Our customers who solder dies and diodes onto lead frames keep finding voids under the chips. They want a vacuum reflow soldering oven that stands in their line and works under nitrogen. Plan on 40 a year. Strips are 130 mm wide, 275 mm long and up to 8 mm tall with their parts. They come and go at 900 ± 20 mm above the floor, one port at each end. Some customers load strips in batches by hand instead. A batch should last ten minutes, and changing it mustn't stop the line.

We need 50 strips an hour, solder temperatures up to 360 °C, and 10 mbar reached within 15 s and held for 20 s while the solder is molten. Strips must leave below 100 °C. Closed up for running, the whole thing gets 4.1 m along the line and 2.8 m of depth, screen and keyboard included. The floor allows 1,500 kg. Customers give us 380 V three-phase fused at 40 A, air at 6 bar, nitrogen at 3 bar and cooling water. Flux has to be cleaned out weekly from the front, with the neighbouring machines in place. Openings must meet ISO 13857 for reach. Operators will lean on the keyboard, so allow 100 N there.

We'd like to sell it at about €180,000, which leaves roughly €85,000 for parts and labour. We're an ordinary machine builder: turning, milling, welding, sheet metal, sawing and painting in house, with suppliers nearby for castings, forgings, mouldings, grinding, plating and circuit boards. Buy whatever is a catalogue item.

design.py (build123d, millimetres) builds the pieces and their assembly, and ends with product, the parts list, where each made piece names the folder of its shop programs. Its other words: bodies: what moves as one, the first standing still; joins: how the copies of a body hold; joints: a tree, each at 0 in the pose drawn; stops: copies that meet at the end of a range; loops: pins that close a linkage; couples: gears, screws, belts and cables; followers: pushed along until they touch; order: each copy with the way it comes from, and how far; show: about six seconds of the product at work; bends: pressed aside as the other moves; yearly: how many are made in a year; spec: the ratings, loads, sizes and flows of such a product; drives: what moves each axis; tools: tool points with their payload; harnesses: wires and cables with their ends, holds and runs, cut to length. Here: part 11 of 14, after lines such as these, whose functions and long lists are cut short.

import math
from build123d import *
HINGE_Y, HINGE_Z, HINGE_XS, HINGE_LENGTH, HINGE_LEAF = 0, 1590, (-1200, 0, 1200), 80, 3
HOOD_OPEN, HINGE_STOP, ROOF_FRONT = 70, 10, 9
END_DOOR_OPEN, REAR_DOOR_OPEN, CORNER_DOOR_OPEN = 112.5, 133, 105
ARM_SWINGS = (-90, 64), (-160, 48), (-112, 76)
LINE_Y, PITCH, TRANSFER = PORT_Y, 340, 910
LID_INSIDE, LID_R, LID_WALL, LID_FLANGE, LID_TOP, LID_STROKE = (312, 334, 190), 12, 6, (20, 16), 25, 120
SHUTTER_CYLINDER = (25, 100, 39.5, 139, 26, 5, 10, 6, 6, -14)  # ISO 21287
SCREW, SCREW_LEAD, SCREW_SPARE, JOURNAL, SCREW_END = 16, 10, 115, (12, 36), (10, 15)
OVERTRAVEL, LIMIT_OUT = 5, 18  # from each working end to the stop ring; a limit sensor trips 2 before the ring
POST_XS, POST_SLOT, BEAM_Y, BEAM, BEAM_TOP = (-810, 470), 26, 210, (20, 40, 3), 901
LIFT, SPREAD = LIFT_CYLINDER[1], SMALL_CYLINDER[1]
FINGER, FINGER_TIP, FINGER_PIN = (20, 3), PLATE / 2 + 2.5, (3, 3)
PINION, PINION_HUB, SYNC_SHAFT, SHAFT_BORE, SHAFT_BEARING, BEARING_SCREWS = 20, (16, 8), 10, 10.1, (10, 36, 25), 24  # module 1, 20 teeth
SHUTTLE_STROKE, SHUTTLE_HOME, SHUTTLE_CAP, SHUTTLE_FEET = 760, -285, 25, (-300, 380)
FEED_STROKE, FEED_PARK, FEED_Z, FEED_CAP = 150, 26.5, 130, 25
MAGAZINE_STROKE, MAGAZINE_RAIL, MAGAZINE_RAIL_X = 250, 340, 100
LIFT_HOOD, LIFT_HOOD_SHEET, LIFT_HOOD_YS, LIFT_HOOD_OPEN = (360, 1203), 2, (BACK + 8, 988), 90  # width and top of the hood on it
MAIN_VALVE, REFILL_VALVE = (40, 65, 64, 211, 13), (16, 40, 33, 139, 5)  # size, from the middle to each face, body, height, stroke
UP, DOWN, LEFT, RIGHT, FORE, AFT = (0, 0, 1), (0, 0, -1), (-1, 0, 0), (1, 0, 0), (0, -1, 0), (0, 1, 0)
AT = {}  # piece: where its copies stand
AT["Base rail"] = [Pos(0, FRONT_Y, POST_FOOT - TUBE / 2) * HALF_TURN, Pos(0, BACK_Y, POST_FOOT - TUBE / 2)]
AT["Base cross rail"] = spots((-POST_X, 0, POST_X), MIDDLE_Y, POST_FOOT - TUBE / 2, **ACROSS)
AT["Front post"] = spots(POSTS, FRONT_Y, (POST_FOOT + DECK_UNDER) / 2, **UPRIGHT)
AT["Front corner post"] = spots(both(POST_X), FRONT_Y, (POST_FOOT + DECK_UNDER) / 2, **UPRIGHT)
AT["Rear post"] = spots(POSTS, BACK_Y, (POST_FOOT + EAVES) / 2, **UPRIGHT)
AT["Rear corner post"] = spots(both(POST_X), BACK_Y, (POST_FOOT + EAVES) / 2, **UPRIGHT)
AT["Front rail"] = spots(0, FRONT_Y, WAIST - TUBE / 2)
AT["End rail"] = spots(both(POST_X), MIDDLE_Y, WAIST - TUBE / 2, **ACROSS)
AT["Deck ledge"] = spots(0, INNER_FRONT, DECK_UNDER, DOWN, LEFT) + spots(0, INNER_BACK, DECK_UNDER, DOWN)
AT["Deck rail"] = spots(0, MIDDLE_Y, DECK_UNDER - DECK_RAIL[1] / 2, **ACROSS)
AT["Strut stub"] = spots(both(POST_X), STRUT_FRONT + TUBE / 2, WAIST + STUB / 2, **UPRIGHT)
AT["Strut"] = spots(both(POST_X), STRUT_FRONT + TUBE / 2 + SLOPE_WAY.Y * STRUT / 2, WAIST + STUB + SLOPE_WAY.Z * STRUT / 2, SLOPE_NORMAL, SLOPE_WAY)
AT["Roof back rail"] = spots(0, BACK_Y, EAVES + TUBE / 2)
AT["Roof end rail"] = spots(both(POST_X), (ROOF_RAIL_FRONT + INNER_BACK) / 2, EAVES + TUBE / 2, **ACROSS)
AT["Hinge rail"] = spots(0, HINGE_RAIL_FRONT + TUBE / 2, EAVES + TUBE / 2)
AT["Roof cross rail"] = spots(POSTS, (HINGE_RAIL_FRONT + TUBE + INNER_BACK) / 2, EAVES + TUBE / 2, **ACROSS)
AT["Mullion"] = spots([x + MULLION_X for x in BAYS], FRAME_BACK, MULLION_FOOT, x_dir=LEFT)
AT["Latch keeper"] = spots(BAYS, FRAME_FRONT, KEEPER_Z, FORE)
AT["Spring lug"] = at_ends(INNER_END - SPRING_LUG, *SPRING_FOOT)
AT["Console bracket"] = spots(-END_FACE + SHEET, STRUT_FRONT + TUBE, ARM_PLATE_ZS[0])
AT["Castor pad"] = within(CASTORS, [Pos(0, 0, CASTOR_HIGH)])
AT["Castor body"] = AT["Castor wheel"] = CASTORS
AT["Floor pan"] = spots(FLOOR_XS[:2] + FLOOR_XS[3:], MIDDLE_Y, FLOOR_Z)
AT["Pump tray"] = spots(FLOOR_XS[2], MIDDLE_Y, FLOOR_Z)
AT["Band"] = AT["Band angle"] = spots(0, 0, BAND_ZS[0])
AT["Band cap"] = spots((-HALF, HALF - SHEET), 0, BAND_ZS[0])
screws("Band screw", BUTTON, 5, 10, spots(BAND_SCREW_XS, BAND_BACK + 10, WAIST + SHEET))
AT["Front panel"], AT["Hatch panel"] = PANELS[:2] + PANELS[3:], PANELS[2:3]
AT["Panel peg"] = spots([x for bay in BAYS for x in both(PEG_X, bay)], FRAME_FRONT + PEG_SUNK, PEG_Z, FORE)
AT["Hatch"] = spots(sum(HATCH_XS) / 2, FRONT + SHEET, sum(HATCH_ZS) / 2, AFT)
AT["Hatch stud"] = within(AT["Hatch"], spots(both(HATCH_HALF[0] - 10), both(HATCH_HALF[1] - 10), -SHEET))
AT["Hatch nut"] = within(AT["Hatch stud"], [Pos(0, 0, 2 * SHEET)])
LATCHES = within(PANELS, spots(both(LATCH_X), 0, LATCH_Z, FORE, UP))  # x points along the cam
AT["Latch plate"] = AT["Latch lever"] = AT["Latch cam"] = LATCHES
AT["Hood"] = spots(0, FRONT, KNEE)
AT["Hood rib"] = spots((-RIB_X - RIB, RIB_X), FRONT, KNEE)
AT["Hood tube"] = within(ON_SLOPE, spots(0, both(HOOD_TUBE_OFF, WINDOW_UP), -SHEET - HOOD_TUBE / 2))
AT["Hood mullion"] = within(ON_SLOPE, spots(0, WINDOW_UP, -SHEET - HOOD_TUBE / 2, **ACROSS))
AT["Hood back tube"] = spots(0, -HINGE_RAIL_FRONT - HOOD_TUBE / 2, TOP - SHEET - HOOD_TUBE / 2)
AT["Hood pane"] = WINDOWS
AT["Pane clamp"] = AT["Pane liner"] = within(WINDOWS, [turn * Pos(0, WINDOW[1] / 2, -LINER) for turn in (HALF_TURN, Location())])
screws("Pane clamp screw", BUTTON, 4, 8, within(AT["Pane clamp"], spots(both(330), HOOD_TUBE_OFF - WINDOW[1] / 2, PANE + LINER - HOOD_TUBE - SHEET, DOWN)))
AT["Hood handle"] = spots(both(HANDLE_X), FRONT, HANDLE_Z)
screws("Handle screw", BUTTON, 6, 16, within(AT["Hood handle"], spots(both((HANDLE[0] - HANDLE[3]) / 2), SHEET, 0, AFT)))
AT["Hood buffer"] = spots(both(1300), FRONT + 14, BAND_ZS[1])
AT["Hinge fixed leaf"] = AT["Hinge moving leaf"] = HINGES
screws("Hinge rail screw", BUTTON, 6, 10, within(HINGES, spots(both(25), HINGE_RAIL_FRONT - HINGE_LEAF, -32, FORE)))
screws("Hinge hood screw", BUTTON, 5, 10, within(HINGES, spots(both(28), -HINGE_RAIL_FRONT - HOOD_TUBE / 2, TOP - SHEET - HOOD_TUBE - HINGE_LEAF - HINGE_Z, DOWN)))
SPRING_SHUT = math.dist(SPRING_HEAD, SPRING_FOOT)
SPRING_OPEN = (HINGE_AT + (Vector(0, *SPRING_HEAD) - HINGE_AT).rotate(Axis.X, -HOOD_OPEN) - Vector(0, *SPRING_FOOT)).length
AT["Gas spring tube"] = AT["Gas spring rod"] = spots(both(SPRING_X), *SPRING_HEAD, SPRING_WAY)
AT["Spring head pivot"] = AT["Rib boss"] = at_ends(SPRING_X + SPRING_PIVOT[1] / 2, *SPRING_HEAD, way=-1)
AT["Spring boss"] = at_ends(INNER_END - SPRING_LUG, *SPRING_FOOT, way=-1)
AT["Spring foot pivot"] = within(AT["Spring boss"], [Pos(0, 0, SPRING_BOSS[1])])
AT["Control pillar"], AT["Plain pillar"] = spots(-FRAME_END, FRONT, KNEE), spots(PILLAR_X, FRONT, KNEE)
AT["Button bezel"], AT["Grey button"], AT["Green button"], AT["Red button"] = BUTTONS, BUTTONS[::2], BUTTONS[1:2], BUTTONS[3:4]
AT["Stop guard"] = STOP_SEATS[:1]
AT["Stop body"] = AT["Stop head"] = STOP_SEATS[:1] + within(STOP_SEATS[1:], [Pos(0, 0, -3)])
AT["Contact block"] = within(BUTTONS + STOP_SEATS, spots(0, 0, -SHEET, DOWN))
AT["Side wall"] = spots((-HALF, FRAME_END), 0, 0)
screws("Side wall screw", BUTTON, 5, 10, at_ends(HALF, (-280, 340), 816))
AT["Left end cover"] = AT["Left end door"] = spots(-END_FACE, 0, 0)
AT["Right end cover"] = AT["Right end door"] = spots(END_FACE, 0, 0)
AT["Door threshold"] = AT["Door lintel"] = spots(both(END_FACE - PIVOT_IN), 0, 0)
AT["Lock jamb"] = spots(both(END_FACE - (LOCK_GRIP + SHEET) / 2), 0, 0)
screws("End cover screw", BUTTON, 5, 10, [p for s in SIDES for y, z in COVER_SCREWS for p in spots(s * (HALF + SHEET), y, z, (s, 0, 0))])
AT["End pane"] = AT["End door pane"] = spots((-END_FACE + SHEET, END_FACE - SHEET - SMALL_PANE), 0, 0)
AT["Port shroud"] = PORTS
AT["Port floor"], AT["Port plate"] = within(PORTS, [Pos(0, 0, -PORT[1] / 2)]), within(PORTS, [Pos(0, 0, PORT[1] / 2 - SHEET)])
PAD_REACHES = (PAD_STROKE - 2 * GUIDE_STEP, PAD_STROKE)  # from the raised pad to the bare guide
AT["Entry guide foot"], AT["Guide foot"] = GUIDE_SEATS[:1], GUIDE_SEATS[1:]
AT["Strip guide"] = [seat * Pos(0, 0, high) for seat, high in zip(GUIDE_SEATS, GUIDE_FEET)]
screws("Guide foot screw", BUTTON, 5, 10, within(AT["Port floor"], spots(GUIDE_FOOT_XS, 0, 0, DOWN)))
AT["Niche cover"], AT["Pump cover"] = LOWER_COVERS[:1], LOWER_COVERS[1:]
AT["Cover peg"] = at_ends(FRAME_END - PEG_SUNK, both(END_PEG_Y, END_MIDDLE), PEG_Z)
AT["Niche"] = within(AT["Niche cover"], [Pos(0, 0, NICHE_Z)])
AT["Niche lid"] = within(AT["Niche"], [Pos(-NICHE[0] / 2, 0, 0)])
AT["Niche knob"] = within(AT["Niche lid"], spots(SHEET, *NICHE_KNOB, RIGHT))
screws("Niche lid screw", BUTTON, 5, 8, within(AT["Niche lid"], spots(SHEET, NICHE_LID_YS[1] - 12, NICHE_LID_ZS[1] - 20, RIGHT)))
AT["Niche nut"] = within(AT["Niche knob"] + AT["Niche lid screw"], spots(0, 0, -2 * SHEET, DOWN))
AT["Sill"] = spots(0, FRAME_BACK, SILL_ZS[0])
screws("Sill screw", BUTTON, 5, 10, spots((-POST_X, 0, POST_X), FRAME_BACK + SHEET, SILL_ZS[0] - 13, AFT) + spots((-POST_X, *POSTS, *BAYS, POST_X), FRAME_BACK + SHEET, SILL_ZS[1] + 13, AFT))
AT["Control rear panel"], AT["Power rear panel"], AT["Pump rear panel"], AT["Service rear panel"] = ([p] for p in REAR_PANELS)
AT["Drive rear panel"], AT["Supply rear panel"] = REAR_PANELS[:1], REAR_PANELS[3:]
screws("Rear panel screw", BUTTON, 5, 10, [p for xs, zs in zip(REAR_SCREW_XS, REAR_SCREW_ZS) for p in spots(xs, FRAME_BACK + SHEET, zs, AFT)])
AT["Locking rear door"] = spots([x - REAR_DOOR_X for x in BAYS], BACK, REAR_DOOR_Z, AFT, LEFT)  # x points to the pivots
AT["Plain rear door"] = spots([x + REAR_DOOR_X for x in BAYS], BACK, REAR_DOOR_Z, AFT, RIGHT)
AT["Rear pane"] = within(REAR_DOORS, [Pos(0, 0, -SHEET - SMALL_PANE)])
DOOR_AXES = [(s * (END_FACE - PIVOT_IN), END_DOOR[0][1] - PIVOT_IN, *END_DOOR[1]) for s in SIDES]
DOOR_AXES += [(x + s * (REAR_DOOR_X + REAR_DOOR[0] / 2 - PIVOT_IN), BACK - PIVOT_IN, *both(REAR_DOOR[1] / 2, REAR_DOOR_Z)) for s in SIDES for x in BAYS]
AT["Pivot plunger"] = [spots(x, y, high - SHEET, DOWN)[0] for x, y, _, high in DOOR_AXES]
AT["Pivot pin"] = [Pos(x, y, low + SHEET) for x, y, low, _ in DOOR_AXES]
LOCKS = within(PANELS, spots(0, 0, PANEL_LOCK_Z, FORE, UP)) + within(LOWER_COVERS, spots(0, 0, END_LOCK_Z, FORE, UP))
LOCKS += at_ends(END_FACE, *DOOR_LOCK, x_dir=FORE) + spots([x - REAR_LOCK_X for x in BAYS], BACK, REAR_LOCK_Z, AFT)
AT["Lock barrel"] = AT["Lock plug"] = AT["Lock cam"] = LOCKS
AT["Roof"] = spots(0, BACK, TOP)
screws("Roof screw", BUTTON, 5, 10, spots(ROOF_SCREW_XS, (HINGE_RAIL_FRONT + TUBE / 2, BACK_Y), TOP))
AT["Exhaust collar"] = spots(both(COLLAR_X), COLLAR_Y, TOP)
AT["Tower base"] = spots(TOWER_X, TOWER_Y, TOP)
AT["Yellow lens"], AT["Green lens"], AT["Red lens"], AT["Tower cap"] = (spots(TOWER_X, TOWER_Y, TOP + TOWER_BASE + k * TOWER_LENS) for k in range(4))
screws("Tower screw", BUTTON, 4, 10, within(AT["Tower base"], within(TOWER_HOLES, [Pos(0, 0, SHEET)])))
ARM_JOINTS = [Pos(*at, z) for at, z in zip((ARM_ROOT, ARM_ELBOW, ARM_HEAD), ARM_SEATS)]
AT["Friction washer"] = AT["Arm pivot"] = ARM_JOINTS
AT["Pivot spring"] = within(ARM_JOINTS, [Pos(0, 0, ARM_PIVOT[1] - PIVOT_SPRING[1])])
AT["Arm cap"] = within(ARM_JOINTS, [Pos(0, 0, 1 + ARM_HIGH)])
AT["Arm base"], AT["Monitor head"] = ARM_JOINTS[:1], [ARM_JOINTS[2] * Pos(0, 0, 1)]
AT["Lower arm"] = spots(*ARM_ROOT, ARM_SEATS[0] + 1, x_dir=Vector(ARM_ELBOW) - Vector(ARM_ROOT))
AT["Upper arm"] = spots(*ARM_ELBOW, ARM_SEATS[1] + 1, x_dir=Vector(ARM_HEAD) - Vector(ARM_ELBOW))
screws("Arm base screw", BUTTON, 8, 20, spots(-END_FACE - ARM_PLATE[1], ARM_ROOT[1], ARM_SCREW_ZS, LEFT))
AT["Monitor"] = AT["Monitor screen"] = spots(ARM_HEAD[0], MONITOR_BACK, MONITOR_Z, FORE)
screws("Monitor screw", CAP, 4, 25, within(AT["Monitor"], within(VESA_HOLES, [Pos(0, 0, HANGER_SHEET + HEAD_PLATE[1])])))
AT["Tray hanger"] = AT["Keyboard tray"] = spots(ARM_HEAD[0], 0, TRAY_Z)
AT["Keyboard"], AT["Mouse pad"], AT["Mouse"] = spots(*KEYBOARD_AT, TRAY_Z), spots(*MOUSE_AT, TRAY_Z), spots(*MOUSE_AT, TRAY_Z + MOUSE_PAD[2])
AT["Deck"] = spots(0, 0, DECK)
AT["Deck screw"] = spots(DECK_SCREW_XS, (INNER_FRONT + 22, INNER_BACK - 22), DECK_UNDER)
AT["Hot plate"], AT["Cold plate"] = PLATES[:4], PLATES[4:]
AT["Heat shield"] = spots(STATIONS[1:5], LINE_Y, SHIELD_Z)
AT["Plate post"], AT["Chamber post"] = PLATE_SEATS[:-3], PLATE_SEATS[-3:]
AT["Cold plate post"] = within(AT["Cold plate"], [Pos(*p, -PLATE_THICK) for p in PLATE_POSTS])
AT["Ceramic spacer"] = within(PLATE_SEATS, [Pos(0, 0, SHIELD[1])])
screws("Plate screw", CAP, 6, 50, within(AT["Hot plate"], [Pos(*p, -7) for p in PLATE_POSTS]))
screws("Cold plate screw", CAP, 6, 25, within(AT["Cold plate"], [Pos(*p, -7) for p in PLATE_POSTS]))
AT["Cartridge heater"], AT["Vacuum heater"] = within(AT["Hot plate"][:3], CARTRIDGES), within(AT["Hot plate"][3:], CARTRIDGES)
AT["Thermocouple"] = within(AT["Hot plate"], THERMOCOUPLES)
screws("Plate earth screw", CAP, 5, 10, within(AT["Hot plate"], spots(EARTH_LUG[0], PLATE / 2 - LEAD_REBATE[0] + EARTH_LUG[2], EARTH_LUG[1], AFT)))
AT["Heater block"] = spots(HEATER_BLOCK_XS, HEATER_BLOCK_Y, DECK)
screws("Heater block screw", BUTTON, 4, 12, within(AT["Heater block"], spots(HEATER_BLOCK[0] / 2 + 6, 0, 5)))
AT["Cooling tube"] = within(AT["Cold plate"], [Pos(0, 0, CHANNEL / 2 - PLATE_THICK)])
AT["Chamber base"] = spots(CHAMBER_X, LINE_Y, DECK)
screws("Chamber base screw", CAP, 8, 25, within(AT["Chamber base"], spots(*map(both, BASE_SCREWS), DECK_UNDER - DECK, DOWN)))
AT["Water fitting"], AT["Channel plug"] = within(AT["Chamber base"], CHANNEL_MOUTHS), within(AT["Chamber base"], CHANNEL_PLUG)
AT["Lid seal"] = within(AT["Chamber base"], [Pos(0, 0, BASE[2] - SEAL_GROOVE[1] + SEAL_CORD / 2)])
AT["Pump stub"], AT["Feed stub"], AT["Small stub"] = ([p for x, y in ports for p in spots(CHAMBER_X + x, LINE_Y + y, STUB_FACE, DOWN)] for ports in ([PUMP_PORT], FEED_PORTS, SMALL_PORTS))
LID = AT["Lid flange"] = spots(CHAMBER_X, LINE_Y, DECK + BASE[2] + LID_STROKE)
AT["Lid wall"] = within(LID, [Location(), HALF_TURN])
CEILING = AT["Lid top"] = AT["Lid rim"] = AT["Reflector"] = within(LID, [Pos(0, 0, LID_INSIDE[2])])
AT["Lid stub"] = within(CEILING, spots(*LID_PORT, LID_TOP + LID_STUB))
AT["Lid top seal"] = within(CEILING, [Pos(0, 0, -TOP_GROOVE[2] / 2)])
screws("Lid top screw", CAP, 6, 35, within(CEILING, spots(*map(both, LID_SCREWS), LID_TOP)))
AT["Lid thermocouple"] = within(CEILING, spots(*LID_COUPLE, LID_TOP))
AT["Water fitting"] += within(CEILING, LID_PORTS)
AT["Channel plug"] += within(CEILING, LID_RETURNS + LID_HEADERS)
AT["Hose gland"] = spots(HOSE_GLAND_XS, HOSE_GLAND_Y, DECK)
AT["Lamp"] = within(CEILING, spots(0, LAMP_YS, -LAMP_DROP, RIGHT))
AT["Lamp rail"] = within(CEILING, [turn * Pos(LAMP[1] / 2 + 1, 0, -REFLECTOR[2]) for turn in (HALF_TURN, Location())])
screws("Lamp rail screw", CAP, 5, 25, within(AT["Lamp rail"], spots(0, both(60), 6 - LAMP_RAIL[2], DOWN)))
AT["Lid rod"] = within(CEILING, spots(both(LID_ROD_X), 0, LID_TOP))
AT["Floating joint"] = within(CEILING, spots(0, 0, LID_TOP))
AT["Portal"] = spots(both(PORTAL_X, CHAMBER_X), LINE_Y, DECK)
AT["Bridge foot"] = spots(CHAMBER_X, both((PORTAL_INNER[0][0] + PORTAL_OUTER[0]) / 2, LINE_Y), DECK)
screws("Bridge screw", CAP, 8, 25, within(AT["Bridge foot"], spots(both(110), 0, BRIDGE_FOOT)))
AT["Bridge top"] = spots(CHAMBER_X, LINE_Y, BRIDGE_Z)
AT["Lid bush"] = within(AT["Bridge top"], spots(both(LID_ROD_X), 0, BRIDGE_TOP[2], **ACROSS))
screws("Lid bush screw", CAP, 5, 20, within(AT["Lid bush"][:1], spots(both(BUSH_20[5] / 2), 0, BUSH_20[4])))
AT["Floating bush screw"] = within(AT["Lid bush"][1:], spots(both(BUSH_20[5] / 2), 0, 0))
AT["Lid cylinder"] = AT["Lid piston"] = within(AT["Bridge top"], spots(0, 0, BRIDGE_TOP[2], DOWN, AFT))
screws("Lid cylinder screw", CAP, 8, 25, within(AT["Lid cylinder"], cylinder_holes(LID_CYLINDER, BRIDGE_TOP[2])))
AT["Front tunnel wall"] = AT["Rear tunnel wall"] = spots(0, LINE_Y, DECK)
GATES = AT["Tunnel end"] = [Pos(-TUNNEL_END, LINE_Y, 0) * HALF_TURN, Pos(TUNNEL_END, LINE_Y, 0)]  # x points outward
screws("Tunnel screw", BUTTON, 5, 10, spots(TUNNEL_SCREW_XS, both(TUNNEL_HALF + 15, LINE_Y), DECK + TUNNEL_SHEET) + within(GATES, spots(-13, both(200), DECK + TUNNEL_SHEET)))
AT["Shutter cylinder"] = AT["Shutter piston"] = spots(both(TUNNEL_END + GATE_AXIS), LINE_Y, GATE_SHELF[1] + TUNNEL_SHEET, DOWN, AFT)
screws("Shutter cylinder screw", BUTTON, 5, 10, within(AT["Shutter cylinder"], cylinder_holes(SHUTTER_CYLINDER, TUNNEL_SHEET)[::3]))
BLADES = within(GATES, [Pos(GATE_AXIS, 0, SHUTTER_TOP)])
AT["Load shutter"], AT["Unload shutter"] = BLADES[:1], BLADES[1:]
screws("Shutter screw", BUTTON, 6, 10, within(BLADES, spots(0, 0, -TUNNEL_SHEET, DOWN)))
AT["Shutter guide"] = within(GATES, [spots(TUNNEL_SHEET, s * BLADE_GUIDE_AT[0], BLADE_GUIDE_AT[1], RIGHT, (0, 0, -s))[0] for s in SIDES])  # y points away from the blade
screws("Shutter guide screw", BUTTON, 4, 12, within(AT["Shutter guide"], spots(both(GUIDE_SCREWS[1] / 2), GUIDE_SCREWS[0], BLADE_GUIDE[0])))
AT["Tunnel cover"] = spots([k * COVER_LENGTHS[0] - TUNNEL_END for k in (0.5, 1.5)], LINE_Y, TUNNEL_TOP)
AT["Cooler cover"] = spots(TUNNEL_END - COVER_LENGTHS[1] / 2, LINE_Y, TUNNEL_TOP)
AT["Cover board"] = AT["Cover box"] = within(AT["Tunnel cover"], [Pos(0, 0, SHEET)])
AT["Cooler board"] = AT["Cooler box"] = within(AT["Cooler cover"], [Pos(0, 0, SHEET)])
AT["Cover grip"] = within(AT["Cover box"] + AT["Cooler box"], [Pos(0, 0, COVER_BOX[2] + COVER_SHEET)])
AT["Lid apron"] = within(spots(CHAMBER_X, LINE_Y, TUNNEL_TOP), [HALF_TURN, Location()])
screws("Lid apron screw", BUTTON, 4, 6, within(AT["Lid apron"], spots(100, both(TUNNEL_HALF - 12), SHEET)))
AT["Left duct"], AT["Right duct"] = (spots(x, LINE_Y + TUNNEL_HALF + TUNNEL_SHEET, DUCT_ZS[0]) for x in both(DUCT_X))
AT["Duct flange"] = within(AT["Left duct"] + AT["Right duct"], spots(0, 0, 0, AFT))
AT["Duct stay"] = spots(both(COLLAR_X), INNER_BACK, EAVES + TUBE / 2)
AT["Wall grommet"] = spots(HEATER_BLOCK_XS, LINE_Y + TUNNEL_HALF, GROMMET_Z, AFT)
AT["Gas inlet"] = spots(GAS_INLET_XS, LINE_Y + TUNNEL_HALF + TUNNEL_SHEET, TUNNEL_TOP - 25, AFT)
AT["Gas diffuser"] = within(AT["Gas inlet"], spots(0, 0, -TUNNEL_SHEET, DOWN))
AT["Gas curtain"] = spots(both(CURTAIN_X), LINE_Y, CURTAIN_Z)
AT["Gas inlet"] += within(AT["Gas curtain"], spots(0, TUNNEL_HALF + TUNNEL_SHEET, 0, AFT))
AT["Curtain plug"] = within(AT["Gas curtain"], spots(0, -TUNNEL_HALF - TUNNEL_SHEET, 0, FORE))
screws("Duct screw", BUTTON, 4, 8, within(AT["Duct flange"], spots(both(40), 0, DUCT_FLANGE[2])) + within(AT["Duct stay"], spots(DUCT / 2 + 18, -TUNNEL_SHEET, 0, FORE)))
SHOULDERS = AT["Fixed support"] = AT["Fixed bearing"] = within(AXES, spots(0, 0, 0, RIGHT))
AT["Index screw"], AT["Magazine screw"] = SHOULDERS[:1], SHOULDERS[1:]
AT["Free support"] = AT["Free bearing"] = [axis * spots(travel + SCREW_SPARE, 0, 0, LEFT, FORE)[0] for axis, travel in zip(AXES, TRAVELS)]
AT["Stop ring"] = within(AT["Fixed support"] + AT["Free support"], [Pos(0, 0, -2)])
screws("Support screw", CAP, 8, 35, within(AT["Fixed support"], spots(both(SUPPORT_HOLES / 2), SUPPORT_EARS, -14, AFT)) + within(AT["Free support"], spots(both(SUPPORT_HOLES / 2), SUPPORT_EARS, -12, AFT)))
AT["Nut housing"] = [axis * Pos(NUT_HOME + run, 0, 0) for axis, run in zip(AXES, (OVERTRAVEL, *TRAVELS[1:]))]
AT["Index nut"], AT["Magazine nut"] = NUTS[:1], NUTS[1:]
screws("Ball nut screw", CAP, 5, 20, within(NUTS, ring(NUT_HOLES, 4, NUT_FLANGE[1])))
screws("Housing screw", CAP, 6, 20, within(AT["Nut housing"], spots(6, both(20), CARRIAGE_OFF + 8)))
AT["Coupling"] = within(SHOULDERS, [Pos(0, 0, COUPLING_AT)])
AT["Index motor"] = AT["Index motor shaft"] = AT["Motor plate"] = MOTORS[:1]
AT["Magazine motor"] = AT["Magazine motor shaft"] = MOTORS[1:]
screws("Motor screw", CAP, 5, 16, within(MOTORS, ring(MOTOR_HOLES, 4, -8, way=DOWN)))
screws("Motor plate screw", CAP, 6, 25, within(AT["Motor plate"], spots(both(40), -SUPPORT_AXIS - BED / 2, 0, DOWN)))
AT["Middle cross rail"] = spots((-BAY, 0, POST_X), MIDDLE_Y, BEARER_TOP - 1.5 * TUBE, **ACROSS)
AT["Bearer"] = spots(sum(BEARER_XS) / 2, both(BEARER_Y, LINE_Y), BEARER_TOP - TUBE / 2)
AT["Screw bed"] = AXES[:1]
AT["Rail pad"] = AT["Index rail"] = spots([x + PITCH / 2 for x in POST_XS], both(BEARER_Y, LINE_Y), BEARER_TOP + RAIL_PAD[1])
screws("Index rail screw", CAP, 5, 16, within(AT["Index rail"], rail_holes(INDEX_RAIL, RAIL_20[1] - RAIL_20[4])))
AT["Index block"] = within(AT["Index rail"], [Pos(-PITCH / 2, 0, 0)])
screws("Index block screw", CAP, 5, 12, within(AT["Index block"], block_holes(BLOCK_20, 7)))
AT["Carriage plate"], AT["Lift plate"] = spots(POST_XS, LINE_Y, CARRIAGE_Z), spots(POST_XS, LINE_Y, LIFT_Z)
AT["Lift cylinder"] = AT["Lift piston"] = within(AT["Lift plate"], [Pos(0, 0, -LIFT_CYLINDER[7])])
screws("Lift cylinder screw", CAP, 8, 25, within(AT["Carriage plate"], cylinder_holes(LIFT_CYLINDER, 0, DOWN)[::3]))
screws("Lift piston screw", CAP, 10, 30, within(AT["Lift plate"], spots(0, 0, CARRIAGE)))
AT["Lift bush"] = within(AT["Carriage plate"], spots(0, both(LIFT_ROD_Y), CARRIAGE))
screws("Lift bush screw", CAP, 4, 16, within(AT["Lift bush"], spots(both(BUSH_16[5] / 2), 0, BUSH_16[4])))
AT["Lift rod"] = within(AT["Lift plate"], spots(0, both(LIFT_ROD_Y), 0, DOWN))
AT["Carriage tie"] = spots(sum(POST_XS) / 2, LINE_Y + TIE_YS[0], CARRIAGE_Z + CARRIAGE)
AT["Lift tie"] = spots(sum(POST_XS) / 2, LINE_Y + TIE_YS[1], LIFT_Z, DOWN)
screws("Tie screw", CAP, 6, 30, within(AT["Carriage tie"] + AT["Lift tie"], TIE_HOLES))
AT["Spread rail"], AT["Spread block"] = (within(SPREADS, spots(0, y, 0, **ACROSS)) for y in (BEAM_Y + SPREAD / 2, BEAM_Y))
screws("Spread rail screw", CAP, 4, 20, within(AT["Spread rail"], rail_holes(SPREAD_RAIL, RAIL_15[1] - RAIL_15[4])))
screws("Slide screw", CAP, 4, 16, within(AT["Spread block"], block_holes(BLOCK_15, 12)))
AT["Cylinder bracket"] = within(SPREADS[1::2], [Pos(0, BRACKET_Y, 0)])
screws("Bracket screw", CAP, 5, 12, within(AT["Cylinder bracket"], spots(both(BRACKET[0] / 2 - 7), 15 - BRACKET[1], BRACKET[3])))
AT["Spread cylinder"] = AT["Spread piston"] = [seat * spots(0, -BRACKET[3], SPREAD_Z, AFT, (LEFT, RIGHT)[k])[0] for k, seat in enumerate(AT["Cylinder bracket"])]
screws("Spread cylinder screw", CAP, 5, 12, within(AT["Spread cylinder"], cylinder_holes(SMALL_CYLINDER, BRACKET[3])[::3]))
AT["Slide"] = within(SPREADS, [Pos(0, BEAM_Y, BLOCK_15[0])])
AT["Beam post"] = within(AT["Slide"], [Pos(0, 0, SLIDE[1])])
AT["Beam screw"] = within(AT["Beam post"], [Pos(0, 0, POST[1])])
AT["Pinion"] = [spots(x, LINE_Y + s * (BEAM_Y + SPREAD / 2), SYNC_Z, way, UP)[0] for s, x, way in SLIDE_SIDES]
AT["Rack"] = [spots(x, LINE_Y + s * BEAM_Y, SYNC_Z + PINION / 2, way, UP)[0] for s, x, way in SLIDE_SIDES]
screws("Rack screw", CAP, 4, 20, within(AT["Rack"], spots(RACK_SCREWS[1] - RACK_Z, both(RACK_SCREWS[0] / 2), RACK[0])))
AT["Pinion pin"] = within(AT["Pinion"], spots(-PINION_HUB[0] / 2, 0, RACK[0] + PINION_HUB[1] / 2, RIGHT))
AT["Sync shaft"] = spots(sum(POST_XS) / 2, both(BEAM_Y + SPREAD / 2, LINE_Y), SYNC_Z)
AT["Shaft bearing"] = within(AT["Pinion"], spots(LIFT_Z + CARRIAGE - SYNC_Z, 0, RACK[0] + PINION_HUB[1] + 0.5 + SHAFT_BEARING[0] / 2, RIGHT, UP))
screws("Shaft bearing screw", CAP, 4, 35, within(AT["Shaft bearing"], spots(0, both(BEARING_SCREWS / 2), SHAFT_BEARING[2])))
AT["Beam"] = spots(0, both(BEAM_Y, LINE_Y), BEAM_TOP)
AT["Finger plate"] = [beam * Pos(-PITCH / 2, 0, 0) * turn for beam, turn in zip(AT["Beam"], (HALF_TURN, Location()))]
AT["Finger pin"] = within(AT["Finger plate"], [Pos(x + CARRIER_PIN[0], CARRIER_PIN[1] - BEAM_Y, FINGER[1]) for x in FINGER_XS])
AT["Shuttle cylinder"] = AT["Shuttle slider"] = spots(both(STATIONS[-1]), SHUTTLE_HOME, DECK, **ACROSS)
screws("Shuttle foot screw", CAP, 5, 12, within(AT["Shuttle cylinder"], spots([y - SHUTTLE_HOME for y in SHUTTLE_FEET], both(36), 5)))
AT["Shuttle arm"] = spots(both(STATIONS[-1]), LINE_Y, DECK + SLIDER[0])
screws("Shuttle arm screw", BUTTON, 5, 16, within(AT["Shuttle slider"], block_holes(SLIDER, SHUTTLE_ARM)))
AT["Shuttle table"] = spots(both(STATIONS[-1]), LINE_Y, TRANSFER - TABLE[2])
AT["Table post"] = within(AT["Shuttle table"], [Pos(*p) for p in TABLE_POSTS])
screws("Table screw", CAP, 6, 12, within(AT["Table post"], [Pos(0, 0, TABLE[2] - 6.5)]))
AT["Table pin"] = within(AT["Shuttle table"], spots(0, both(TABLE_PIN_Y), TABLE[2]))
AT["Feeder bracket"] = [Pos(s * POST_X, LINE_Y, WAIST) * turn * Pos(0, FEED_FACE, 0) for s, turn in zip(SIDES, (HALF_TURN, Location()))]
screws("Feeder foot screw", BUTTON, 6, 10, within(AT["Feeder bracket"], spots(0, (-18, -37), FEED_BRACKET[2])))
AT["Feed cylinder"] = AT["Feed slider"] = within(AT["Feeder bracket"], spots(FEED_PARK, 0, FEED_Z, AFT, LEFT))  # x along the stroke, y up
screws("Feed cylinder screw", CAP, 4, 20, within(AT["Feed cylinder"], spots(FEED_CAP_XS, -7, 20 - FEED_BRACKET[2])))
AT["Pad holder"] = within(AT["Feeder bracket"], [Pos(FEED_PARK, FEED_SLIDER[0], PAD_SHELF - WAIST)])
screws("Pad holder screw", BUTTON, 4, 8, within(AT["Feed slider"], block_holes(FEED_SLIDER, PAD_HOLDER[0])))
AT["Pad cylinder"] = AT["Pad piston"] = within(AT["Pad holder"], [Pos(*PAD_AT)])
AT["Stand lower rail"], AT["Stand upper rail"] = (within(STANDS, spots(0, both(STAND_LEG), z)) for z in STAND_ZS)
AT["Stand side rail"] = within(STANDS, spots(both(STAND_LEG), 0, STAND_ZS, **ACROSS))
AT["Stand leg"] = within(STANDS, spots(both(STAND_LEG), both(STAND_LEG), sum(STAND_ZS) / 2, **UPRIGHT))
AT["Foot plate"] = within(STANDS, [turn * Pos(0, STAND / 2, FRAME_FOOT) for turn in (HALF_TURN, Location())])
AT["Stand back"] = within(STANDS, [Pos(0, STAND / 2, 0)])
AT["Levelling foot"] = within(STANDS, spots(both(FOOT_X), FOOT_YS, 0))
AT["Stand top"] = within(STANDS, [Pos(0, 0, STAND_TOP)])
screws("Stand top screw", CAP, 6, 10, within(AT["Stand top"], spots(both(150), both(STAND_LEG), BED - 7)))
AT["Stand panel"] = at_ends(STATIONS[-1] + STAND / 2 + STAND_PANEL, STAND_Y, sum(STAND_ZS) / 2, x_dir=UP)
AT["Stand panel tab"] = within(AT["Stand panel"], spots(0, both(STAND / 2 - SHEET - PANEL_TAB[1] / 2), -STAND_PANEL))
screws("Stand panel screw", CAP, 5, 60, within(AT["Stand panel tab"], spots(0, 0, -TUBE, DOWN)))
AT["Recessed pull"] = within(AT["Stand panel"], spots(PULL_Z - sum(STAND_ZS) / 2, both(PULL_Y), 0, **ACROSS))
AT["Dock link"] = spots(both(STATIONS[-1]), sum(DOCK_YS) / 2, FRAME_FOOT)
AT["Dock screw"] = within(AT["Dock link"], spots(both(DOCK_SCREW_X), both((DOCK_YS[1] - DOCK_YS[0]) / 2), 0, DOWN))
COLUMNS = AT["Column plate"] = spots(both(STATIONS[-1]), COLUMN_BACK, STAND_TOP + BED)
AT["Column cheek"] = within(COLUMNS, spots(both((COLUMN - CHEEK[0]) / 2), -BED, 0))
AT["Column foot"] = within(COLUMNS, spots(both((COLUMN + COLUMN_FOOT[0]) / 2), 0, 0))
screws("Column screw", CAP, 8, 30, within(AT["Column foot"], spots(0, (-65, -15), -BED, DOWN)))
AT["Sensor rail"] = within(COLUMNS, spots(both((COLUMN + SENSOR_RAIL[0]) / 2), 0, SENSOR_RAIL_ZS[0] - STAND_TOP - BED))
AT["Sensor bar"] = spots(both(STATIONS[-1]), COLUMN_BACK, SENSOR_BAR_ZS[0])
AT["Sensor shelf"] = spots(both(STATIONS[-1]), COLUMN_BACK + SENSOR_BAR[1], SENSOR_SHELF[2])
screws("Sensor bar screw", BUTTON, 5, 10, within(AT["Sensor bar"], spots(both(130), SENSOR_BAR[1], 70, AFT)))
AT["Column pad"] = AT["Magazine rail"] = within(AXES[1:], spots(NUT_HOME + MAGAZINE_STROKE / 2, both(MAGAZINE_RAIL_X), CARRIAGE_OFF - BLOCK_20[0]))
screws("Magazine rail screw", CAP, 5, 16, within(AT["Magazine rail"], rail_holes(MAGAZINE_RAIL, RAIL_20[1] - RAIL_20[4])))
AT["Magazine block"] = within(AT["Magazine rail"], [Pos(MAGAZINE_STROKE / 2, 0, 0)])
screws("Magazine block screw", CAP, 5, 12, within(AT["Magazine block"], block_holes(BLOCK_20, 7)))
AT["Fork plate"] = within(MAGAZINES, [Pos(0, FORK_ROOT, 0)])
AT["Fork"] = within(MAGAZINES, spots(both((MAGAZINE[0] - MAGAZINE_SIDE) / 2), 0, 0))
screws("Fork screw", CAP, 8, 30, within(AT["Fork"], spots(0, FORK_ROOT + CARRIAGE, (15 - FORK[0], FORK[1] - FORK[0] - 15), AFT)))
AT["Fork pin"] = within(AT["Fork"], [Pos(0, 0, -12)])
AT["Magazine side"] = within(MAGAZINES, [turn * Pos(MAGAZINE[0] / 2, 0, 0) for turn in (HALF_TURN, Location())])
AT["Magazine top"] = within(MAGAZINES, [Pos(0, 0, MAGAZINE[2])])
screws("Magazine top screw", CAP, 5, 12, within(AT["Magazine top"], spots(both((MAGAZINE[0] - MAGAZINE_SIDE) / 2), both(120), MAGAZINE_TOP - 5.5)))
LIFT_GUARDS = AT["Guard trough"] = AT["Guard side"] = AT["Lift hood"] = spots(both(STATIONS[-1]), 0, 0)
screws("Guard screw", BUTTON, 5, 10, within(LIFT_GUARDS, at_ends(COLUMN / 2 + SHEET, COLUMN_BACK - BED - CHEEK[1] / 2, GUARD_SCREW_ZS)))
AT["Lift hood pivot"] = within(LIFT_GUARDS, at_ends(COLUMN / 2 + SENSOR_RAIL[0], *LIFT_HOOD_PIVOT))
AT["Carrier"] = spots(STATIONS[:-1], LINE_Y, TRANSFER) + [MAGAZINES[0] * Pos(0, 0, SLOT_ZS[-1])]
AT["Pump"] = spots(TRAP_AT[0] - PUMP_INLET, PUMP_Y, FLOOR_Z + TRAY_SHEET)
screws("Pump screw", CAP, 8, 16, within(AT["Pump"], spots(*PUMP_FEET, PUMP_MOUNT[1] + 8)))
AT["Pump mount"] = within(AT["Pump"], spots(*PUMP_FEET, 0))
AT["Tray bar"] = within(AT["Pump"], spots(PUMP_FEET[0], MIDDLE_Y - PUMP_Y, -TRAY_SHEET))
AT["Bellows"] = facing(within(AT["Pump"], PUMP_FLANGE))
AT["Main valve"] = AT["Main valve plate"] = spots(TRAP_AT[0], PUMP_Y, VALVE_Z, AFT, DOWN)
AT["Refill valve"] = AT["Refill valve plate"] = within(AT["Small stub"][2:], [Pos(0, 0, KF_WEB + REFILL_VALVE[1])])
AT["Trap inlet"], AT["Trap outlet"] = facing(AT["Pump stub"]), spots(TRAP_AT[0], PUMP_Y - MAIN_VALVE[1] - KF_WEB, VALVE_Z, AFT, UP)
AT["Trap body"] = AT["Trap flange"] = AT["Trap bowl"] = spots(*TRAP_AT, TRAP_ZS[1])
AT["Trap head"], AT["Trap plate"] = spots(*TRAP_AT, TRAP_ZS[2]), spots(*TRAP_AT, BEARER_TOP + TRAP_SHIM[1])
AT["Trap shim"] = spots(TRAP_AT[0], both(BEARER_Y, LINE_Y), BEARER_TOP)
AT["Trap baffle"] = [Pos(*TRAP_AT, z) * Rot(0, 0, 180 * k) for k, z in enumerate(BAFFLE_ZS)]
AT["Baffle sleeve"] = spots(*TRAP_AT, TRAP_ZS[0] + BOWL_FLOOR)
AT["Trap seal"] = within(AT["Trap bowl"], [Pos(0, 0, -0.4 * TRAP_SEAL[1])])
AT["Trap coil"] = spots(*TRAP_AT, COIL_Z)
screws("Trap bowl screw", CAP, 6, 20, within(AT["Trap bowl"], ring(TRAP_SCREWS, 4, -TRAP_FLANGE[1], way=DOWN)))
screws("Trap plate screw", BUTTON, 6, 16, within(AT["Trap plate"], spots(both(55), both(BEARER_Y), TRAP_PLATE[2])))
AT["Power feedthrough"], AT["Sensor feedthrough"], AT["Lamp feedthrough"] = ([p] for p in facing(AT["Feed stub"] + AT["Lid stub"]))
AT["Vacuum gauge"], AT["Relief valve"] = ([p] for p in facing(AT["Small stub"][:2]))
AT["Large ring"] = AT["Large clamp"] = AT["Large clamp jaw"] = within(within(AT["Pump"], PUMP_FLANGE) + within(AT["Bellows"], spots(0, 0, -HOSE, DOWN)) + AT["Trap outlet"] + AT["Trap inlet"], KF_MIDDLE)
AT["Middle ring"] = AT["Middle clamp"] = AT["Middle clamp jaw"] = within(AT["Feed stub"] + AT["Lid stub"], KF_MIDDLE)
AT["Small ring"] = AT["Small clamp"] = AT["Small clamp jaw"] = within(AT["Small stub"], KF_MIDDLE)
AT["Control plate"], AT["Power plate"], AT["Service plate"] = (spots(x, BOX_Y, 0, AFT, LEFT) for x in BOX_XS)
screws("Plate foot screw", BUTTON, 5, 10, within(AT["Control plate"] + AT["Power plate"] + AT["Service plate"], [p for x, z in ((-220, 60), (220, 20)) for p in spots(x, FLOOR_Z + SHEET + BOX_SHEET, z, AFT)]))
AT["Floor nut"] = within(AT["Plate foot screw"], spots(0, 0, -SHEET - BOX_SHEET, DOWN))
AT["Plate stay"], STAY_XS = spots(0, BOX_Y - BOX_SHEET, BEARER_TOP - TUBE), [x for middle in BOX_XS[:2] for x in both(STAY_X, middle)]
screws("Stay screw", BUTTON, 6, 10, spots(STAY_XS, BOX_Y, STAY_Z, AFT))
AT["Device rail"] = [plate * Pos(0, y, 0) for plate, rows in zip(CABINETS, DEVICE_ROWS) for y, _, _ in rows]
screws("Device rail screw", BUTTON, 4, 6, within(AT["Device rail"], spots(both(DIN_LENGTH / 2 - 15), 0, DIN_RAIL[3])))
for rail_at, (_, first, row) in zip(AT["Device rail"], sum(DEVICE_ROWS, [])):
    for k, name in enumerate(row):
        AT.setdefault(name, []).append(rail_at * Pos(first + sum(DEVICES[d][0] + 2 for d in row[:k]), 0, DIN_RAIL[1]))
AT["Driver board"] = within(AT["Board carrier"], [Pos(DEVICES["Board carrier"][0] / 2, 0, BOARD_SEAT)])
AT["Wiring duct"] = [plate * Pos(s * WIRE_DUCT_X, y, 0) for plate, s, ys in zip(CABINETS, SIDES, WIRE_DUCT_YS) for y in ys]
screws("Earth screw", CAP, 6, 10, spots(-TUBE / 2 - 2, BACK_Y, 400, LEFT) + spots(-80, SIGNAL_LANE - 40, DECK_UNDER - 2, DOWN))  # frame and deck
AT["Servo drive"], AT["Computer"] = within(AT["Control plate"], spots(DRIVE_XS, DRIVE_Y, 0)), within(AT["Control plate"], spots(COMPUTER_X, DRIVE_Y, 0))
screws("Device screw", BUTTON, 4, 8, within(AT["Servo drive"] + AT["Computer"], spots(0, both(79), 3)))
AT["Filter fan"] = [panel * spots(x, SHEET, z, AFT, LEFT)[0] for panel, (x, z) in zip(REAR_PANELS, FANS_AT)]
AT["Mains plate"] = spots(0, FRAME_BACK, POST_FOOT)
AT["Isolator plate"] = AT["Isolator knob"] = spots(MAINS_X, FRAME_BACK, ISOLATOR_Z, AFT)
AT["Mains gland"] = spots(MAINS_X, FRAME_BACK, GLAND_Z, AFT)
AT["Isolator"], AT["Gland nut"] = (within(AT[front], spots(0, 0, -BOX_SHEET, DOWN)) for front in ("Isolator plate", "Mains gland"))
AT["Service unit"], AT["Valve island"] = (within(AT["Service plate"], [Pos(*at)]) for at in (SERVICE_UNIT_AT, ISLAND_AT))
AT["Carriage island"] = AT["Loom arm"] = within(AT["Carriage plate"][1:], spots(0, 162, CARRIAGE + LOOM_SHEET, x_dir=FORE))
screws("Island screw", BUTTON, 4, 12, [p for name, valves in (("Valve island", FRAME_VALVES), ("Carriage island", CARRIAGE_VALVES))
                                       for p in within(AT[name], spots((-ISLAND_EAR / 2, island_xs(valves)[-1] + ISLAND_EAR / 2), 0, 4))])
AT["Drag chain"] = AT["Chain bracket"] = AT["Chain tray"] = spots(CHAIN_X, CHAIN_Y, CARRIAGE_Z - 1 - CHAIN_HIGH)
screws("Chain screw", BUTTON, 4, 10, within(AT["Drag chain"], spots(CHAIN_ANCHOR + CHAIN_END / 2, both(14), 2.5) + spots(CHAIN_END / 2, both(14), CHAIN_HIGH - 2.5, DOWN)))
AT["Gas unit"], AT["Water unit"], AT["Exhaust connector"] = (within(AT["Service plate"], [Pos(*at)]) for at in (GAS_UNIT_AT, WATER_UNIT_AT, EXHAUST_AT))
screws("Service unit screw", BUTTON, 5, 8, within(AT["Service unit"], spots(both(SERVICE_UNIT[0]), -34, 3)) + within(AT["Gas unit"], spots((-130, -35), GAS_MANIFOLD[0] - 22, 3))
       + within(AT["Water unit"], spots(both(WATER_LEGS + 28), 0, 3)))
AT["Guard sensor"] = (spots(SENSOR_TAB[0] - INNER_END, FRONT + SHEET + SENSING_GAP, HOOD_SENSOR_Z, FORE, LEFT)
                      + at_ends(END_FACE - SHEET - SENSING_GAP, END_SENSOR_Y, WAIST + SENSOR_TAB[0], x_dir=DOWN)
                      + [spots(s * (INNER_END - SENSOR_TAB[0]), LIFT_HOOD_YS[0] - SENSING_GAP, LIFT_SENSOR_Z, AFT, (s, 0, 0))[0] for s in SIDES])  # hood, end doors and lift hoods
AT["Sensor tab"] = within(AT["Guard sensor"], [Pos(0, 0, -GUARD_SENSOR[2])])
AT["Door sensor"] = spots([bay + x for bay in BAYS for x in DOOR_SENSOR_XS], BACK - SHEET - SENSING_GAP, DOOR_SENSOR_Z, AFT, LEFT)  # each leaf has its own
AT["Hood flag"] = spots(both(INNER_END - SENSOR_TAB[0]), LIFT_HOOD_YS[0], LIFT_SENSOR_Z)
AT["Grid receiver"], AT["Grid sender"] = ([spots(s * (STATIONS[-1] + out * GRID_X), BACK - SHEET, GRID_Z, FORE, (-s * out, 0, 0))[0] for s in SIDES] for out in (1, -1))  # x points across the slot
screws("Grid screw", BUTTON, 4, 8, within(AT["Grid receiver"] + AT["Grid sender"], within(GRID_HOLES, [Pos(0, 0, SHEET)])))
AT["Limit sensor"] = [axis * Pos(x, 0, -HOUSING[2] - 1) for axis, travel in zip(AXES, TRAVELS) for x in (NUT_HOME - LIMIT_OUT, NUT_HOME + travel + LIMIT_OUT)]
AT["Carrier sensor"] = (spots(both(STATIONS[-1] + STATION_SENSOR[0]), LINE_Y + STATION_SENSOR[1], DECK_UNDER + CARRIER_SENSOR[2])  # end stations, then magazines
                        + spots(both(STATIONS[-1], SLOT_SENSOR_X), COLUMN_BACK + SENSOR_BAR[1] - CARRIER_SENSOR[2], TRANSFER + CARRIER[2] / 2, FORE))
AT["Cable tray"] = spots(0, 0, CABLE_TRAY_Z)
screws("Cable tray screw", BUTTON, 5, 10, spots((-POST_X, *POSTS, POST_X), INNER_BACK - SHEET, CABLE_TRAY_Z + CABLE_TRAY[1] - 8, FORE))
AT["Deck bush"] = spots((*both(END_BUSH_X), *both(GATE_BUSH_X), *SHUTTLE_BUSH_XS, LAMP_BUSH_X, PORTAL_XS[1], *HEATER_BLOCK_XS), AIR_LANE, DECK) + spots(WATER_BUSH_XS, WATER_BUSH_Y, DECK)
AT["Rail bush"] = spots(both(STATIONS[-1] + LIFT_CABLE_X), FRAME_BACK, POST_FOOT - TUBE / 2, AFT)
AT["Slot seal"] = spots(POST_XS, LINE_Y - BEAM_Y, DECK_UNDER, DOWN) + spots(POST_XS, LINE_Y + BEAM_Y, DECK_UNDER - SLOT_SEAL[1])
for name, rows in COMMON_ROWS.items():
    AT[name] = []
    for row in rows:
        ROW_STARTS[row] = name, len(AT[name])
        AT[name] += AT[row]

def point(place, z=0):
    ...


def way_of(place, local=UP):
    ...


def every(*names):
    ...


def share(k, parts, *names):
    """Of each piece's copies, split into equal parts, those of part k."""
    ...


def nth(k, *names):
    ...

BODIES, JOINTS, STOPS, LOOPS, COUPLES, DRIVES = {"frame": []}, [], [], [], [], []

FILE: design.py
PARTED, CLOSED, SHUT = {"front beam": SPREAD, "rear beam": SPREAD}, {"front beam": 0, "rear beam": 0}, dict.fromkeys(("load shutter", "unload shutter"), SHUTTER_CYLINDER[1])
ON_LINE, IN_MAGAZINE = every("Carrier")[:7], (every("Carrier")[7:], [])
HEATERS = [share(k, 3, "Cartridge heater") for k in range(3)] + [every("Vacuum heater")]


def joint(name, kind, on, at, axis, span, members, stops=(), **more):
    """A body, and the joint of the same name that carries it; stops: the copies that meet at each end of its range."""
    BODIES[name] = members
    JOINTS.append({"name": name, "type": kind, "on": on, "moves": name, "at": list(at), "axis": list(axis), **({"range": list(span)} if span else {}), **more})
    STOPS.extend({"joint": name, "at": end, "between": pair} for end, pair in zip(span or (), stops) if pair)


def air_axis(name, on, at, axis, stroke, members, by, newtons, speed, brake=False):
    joint(name, "slide", on, at, axis, (0, stroke), members, (by, by))
    DRIVES.append({"joint": name, "by": by, "rated": newtons, "peak": round(newtons / 0.7, -1), "speed": speed, "brake": brake})


def screw_axis(k, name, kind, span, members, speed):
    """Ball screw axis k; its motor, screw and nut are the pieces of this kind."""
    copy, axis = max(k - 1, 0), way_of(SHOULDERS[k])
    nut, screw, case, shaft = nth(copy, f"{kind} nut", f"{kind} screw", f"{kind} motor", f"{kind} motor shaft")
    joint(name, "slide", "frame", point(AT["Nut housing"][k]), axis, span, members + [nut] + share(k, 3, "Nut housing", "Ball nut screw", "Housing screw"),
          [[nut, ring_copy] for ring_copy in every("Stop ring")[k::3]])
    joint(f"{name} screw", "hinge", "frame", point(SHOULDERS[k]), axis, None, [screw, shaft] + nth(k, "Fixed bearing", "Free bearing", "Coupling"))
    COUPLES.append({"follows": f"{name} screw", "drive": name, "ratio": -360 / SCREW_LEAD, "between": [screw, nut], "unit": True})
    DRIVES.append({"joint": name, "by": [case, shaft], "rated": 700, "peak": 2100, "speed": speed, "brake": kind == "Magazine"})


screw_axis(0, "index", "Index", (-OVERTRAVEL, PITCH + OVERTRAVEL), every("Index block", "Index block screw", "Carriage plate", "Carriage tie", "Lift cylinder", "Lift cylinder screw", "Lift bush", "Lift bush screw",
                                                     "Loom arm", "Carriage island", "Chain bracket") + share(0, 2, "Tie screw") + share(1, 2, "Island screw", "Chain screw"), 300)
JOINTS[0]["after"] = {"lift": LIFT}  # the carriers must be off the shuttle's cones
air_axis("lift", "index", point(AT["Lift plate"][0]), UP, LIFT,
         every("Lift plate", "Lift piston", "Lift piston screw", "Lift rod", "Lift tie", "Spread rail", "Spread rail screw", "Cylinder bracket", "Bracket screw", "Spread cylinder", "Spread cylinder screw",
               "Shaft bearing", "Shaft bearing screw") + share(1, 2, "Tie screw"),
         nth(0, "Lift cylinder", "Lift piston"), 1600, 30)
for k, (name, outward) in enumerate((("front beam", FORE), ("rear beam", AFT))):
    air_axis(name, "lift", point(AT["Spread block"][2 * k]), outward, SPREAD,
             share(k, 2, "Beam", "Beam screw", "Beam post", "Finger plate", "Finger pin", "Slide", "Slide screw", "Spread block", "Spread piston", "Rack", "Rack screw"), nth(k, "Spread cylinder", "Spread piston"), 170, 100)
    joint(f"{name} shaft", "hinge", "lift", point(AT["Sync shaft"][k]), (RIGHT, LEFT)[k], None, share(k, 2, "Sync shaft", "Pinion", "Pinion pin"))
    COUPLES.append({"follows": f"{name} shaft", "drive": name, "ratio": round(360 / math.pi / PINION, 4), "between": nth(2 * k, "Pinion", "Rack"), "unit": True})
for k, carrier in enumerate(ON_LINE):  # each lies loose on its station, the first on the shuttle's cones, until the fingers lift it
    joint(f"carrier {k + 1}", "slide", "index", point(AT["Carrier"][k]), UP, (0, BEAM_TOP + FINGER[1] + LIFT - TRANSFER), [carrier], loose=True)
air_axis("lid", "frame", point(AT["Lid cylinder"][0]), DOWN, LID_STROKE,
         every("Lid flange", "Lid wall", "Lid rim", "Lid top", "Lid top seal", "Lid top screw", "Lid thermocouple", "Lid stub", "Reflector", "Lamp", "Lamp rail", "Lamp rail screw", "Lamp feedthrough", "Lid rod", "Floating joint", "Lid piston") + nth(2, "Middle ring", "Middle clamp", "Middle clamp jaw")
         + share(1, 2, "Water fitting") + every("Channel plug")[1:],
         every("Lid cylinder", "Lid piston"), 690, 80, brake=True)
JOINTS[-1]["after"], STOPS[-1]["between"] = PARTED, every("Lid flange", "Chamber base")
for name, size, newtons in (("Main valve", MAIN_VALVE, 500), ("Refill valve", REFILL_VALVE, 80)):
    air_axis(name.lower(), "frame", point(AT[name][0]), way_of(AT[name][0]), size[4], every(f"{name} plate"), every(name, f"{name} plate"), newtons, 50)
for k, end in enumerate(("load", "unload")):
    air_axis(f"{end} shutter", "frame", point(BLADES[k]), DOWN, SHUTTER_CYLINDER[1], every(f"{end.title()} shutter") + share(k, 2, "Shutter piston", "Shutter screw"), nth(k, "Shutter cylinder", "Shutter piston"), 170, 150)
    JOINTS[-1]["after"] = PARTED
    air_axis(f"{end} shuttle", "frame", point(AT["Shuttle slider"][k]), AFT, SHUTTLE_STROKE,
             share(k, 2, "Shuttle slider", "Shuttle arm", "Shuttle arm screw", "Shuttle table", "Table post", "Table screw", "Table pin"), nth(k, "Shuttle cylinder", "Shuttle slider"), 130, 300)
    if end == "load":
        JOINTS[-1]["after"] = {"lift": LIFT, "index": PITCH}
    air_axis(f"{end} feeder", "frame", point(AT["Feed slider"][k]), (RIGHT, LEFT)[k], FEED_STROKE,
             share(k, 2, "Feed slider", "Pad holder", "Pad holder screw", "Pad cylinder"), nth(k, "Feed cylinder", "Feed slider"), 33, 200)
    air_axis(f"{end} pad", f"{end} feeder", point(AT["Pad piston"][k]), DOWN, PAD_REACHES[k], nth(k, "Pad piston"), nth(k, "Pad cylinder", "Pad piston"), 9, 100)
    STOPS[-1]["between"] = nth(k, "Pad piston", "Strip guide")
    screw_axis(k + 1, f"{end} magazine", "Magazine", (-MAGAZINE_STROKE, 0), IN_MAGAZINE[k]
               + share(k, 2, "Magazine block", "Magazine block screw", "Fork plate", "Fork", "Fork screw", "Fork pin", "Magazine side", "Magazine top", "Magazine top screw"), 100)
    joint(f"{end} hood", "hinge", "frame", point(AT["Lift hood pivot"][2 * k]), LEFT, (0, LIFT_HOOD_OPEN), nth(k, "Lift hood", "Hood flag"), [nth(k, "Lift hood", "Guard trough")] * 2)

joint("hood", "hinge", "frame", (0, HINGE_Y, HINGE_Z), LEFT, (0, HOOD_OPEN),
      every("Hood", "Hood rib", "Rib boss", "Hood tube", "Hood mullion", "Hood back tube", "Hood pane", "Pane clamp", "Pane liner", "Pane clamp screw", "Hood handle", "Handle screw", "Hinge moving leaf", "Hinge hood screw", "Spring head pivot"),
      (nth(0, "Hood", "Hood buffer"), nth(0, "Hinge moving leaf", "Hinge fixed leaf")), holds_by=nth(0, "Gas spring tube", "Gas spring rod"))
for k, side in enumerate(("left", "right")):
    eye = AT["Gas spring tube"][k]
    joint(f"{side} spring tube", "hinge", "hood", point(eye), RIGHT, None, nth(k, "Gas spring tube"))
    joint(f"{side} spring rod", "slide", f"{side} spring tube", point(eye), way_of(eye), (0, round(SPRING_OPEN - SPRING_SHUT, 2)), nth(k, "Gas spring rod"))
    LOOPS.append({"between": [f"{side} spring rod", "frame"], "at": point(eye, SPRING_SHUT), "axis": list(RIGHT)})


def lock(k, on):
    joint(f"{on} lock", "hinge", on, point(LOCKS[k]), way_of(LOCKS[k]), (0, 90), nth(k, "Lock plug", "Lock cam"), holds_by=nth(k, "Lock barrel", "Lock plug"))


PANEL_COPIES, COVER_COPIES = ["Front panel-1", "Front panel-2", "Hatch panel-1", "Front panel-3"], every("Niche cover", "Pump cover")
FOOT_COPIES = every("Entry guide foot"), every("Guide foot")
for k, sheet in enumerate(PANEL_COPIES):
    name = f"panel {k + 1}"
    latches = [f"{name} {side} latch" for side in ("left", "right")]
    joint(name, "slide", "frame", point(AT["Panel peg"][2 * k]), FORE, (0, 150),
          [sheet] + share(k, 4, "Latch plate") + nth(k, "Lock barrel") + every("Hatch", "Hatch stud", "Hatch nut") * (k == 2),
          comes_out=True, after=dict.fromkeys(latches + [f"{name} lock"], 90))
    lock(k, name)
    for n, latch in enumerate(latches, 2 * k):
        joint(latch, "hinge", name, point(LATCHES[n]), (AFT, FORE)[n % 2], (0, 90), nth(n, "Latch lever", "Latch cam"), holds_by=nth(n, "Latch plate", "Latch lever"))
for k, side in enumerate(("left", "right")):
    name = f"{side} cover"
    joint(name, "slide", "frame", point(AT["Cover peg"][2 * k]), (LEFT, RIGHT)[k], (0, 300),
          COVER_COPIES[k:k + 1] + nth(4 + k, "Lock barrel") + every("Niche", "Niche lid", "Niche knob", "Niche lid screw", "Niche nut") * (k == 0), comes_out=True, after={f"{name} lock": 90})
    lock(4 + k, name)
    name, door = f"{side} door", f"{side.title()} end door-1"
    joint(name, "hinge", "frame", DOOR_AXES[k][:3], (DOWN, UP)[k], (0, END_DOOR_OPEN),
          [door] + share(k, 2, "End door pane", "Port shroud", "Port floor", "Port plate", "Strip guide", "Guide foot screw") + FOOT_COPIES[k] + nth(k, "Pivot plunger", "Pivot pin") + nth(6 + k, "Lock barrel"),
          after={f"{name} lock": 90})
    lock(6 + k, name)
for k in range(8):
    name, locking = f"rear door {k % 4 * 2 + k // 4 + 1}", k < 4
    joint(name, "hinge", "frame", DOOR_AXES[2 + k][:3], UP if locking else DOWN, (0, CORNER_DOOR_OPEN if k in (0, 7) else REAR_DOOR_OPEN),
          every("Locking rear door", "Plain rear door")[k:k + 1] + nth(k, "Rear pane") + nth(2 + k, "Pivot plunger", "Pivot pin") + every("Lock barrel")[8 + k:9 + k],
          after={f"rear door {k % 4 * 2 + 1} lock": 90, **{f"{end} {what}": to for bay, end in ((0, "load"), (3, "unload")) if k % 4 == bay for what, to in (("magazine", -MAGAZINE_STROKE), ("hood", LIFT_HOOD_OPEN))}})
    if locking:
        lock(8 + k, name)
    else:
        JOINTS[-1]["after"][f"rear door {k % 4 * 2 + 1}"] = 90
for k, (name, on, span, members) in enumerate((
        ("lower arm", "frame", ARM_SWINGS[0], ["Lower arm-1", "Arm cap-1"] + nth(1, "Friction washer", "Pivot spring", "Arm pivot")),
        ("upper arm", "lower arm", ARM_SWINGS[1], ["Upper arm-1", "Arm cap-2"] + nth(2, "Friction washer", "Pivot spring", "Arm pivot")),
        ("console", "upper arm", ARM_SWINGS[2], every("Monitor head", "Monitor", "Monitor screen", "Monitor screw", "Tray hanger", "Keyboard tray", "Keyboard", "Mouse pad", "Mouse") + ["Arm cap-3"]))):
    joint(name, "hinge", on, point(ARM_JOINTS[k]), UP, span, members, holds_by=[f"Friction washer-{k + 1}", members[0]])
for k, name in enumerate(("stop button", "load stop button", "unload stop button")):
    joint(name, "slide", "frame", point(AT["Stop head"][k]), way_of(AT["Stop head"][k], DOWN), (0, 5), nth(k, "Stop head"), holds_by=nth(k, "Stop body", "Stop head"))
joint("isolator", "hinge", "frame", point(AT["Isolator knob"][0]), AFT, (0, 90), every("Isolator knob"), holds_by=every("Isolator plate", "Isolator knob"))


# ---- Product: joins
def joined(how, name, *others, count=1):
    """Each copy of a piece, joined to the nearest copies of the others."""
    places = dict(zip(every(*others), (p for other in others for p in AT[other])))
    return [[copy, other, how] for copy, place in zip(every(name), AT[name])
            for other in sorted((c for c in places if c != copy), key=lambda c: (places[c].position - place.position).length)[:count]]


# A piece, how many seams it has with the pieces named after it, and those pieces.
WELDS = [
    ("Base cross rail", 2, "Base rail"), ("Castor pad", 1, "Base rail"), ("Floor pan", 2, "Base rail"), ("Pump tray", 2, "Base rail"),
    *[(post, 1, rail) for post in ("Front post", "Front corner post") for rail in ("Base rail", "Front rail")],
    *[(post, 1, rail) for post in ("Rear post", "Rear corner post") for rail in ("Base rail", "Roof back rail")],
    ("Middle cross rail", 1, "Front post", "Front corner post"), ("Middle cross rail", 1, "Rear post", "Rear corner post"), ("Bearer", 3, "Middle cross rail"),
    ("Rail pad", 1, "Bearer"), ("Screw bed", 1, "Bearer"), ("End rail", 1, "Front rail"), ("End rail", 1, "Rear corner post"),
    *[(post, 1, "Deck ledge") for post in ("Front post", "Front corner post", "Rear post", "Rear corner post")], ("Deck rail", 2, "Deck ledge"),
    ("Strut stub", 1, "End rail"), ("Strut stub", 1, "Front rail"), ("Strut", 1, "Strut stub"), ("Strut", 1, "Roof end rail"), ("Roof end rail", 2, "Roof back rail", "Hinge rail"),
    ("Roof cross rail", 2, "Roof back rail", "Hinge rail"), ("Mullion", 1, "Roof back rail"), ("Latch keeper", 1, "Front rail"), ("Spring lug", 1, "Strut"), ("Console bracket", 1, "Strut stub"),
    ("Panel peg", 1, "Front post", "Front corner post"), ("Cover peg", 1, "Front corner post", "Rear corner post"), ("Finger pin", 1, "Finger plate"),
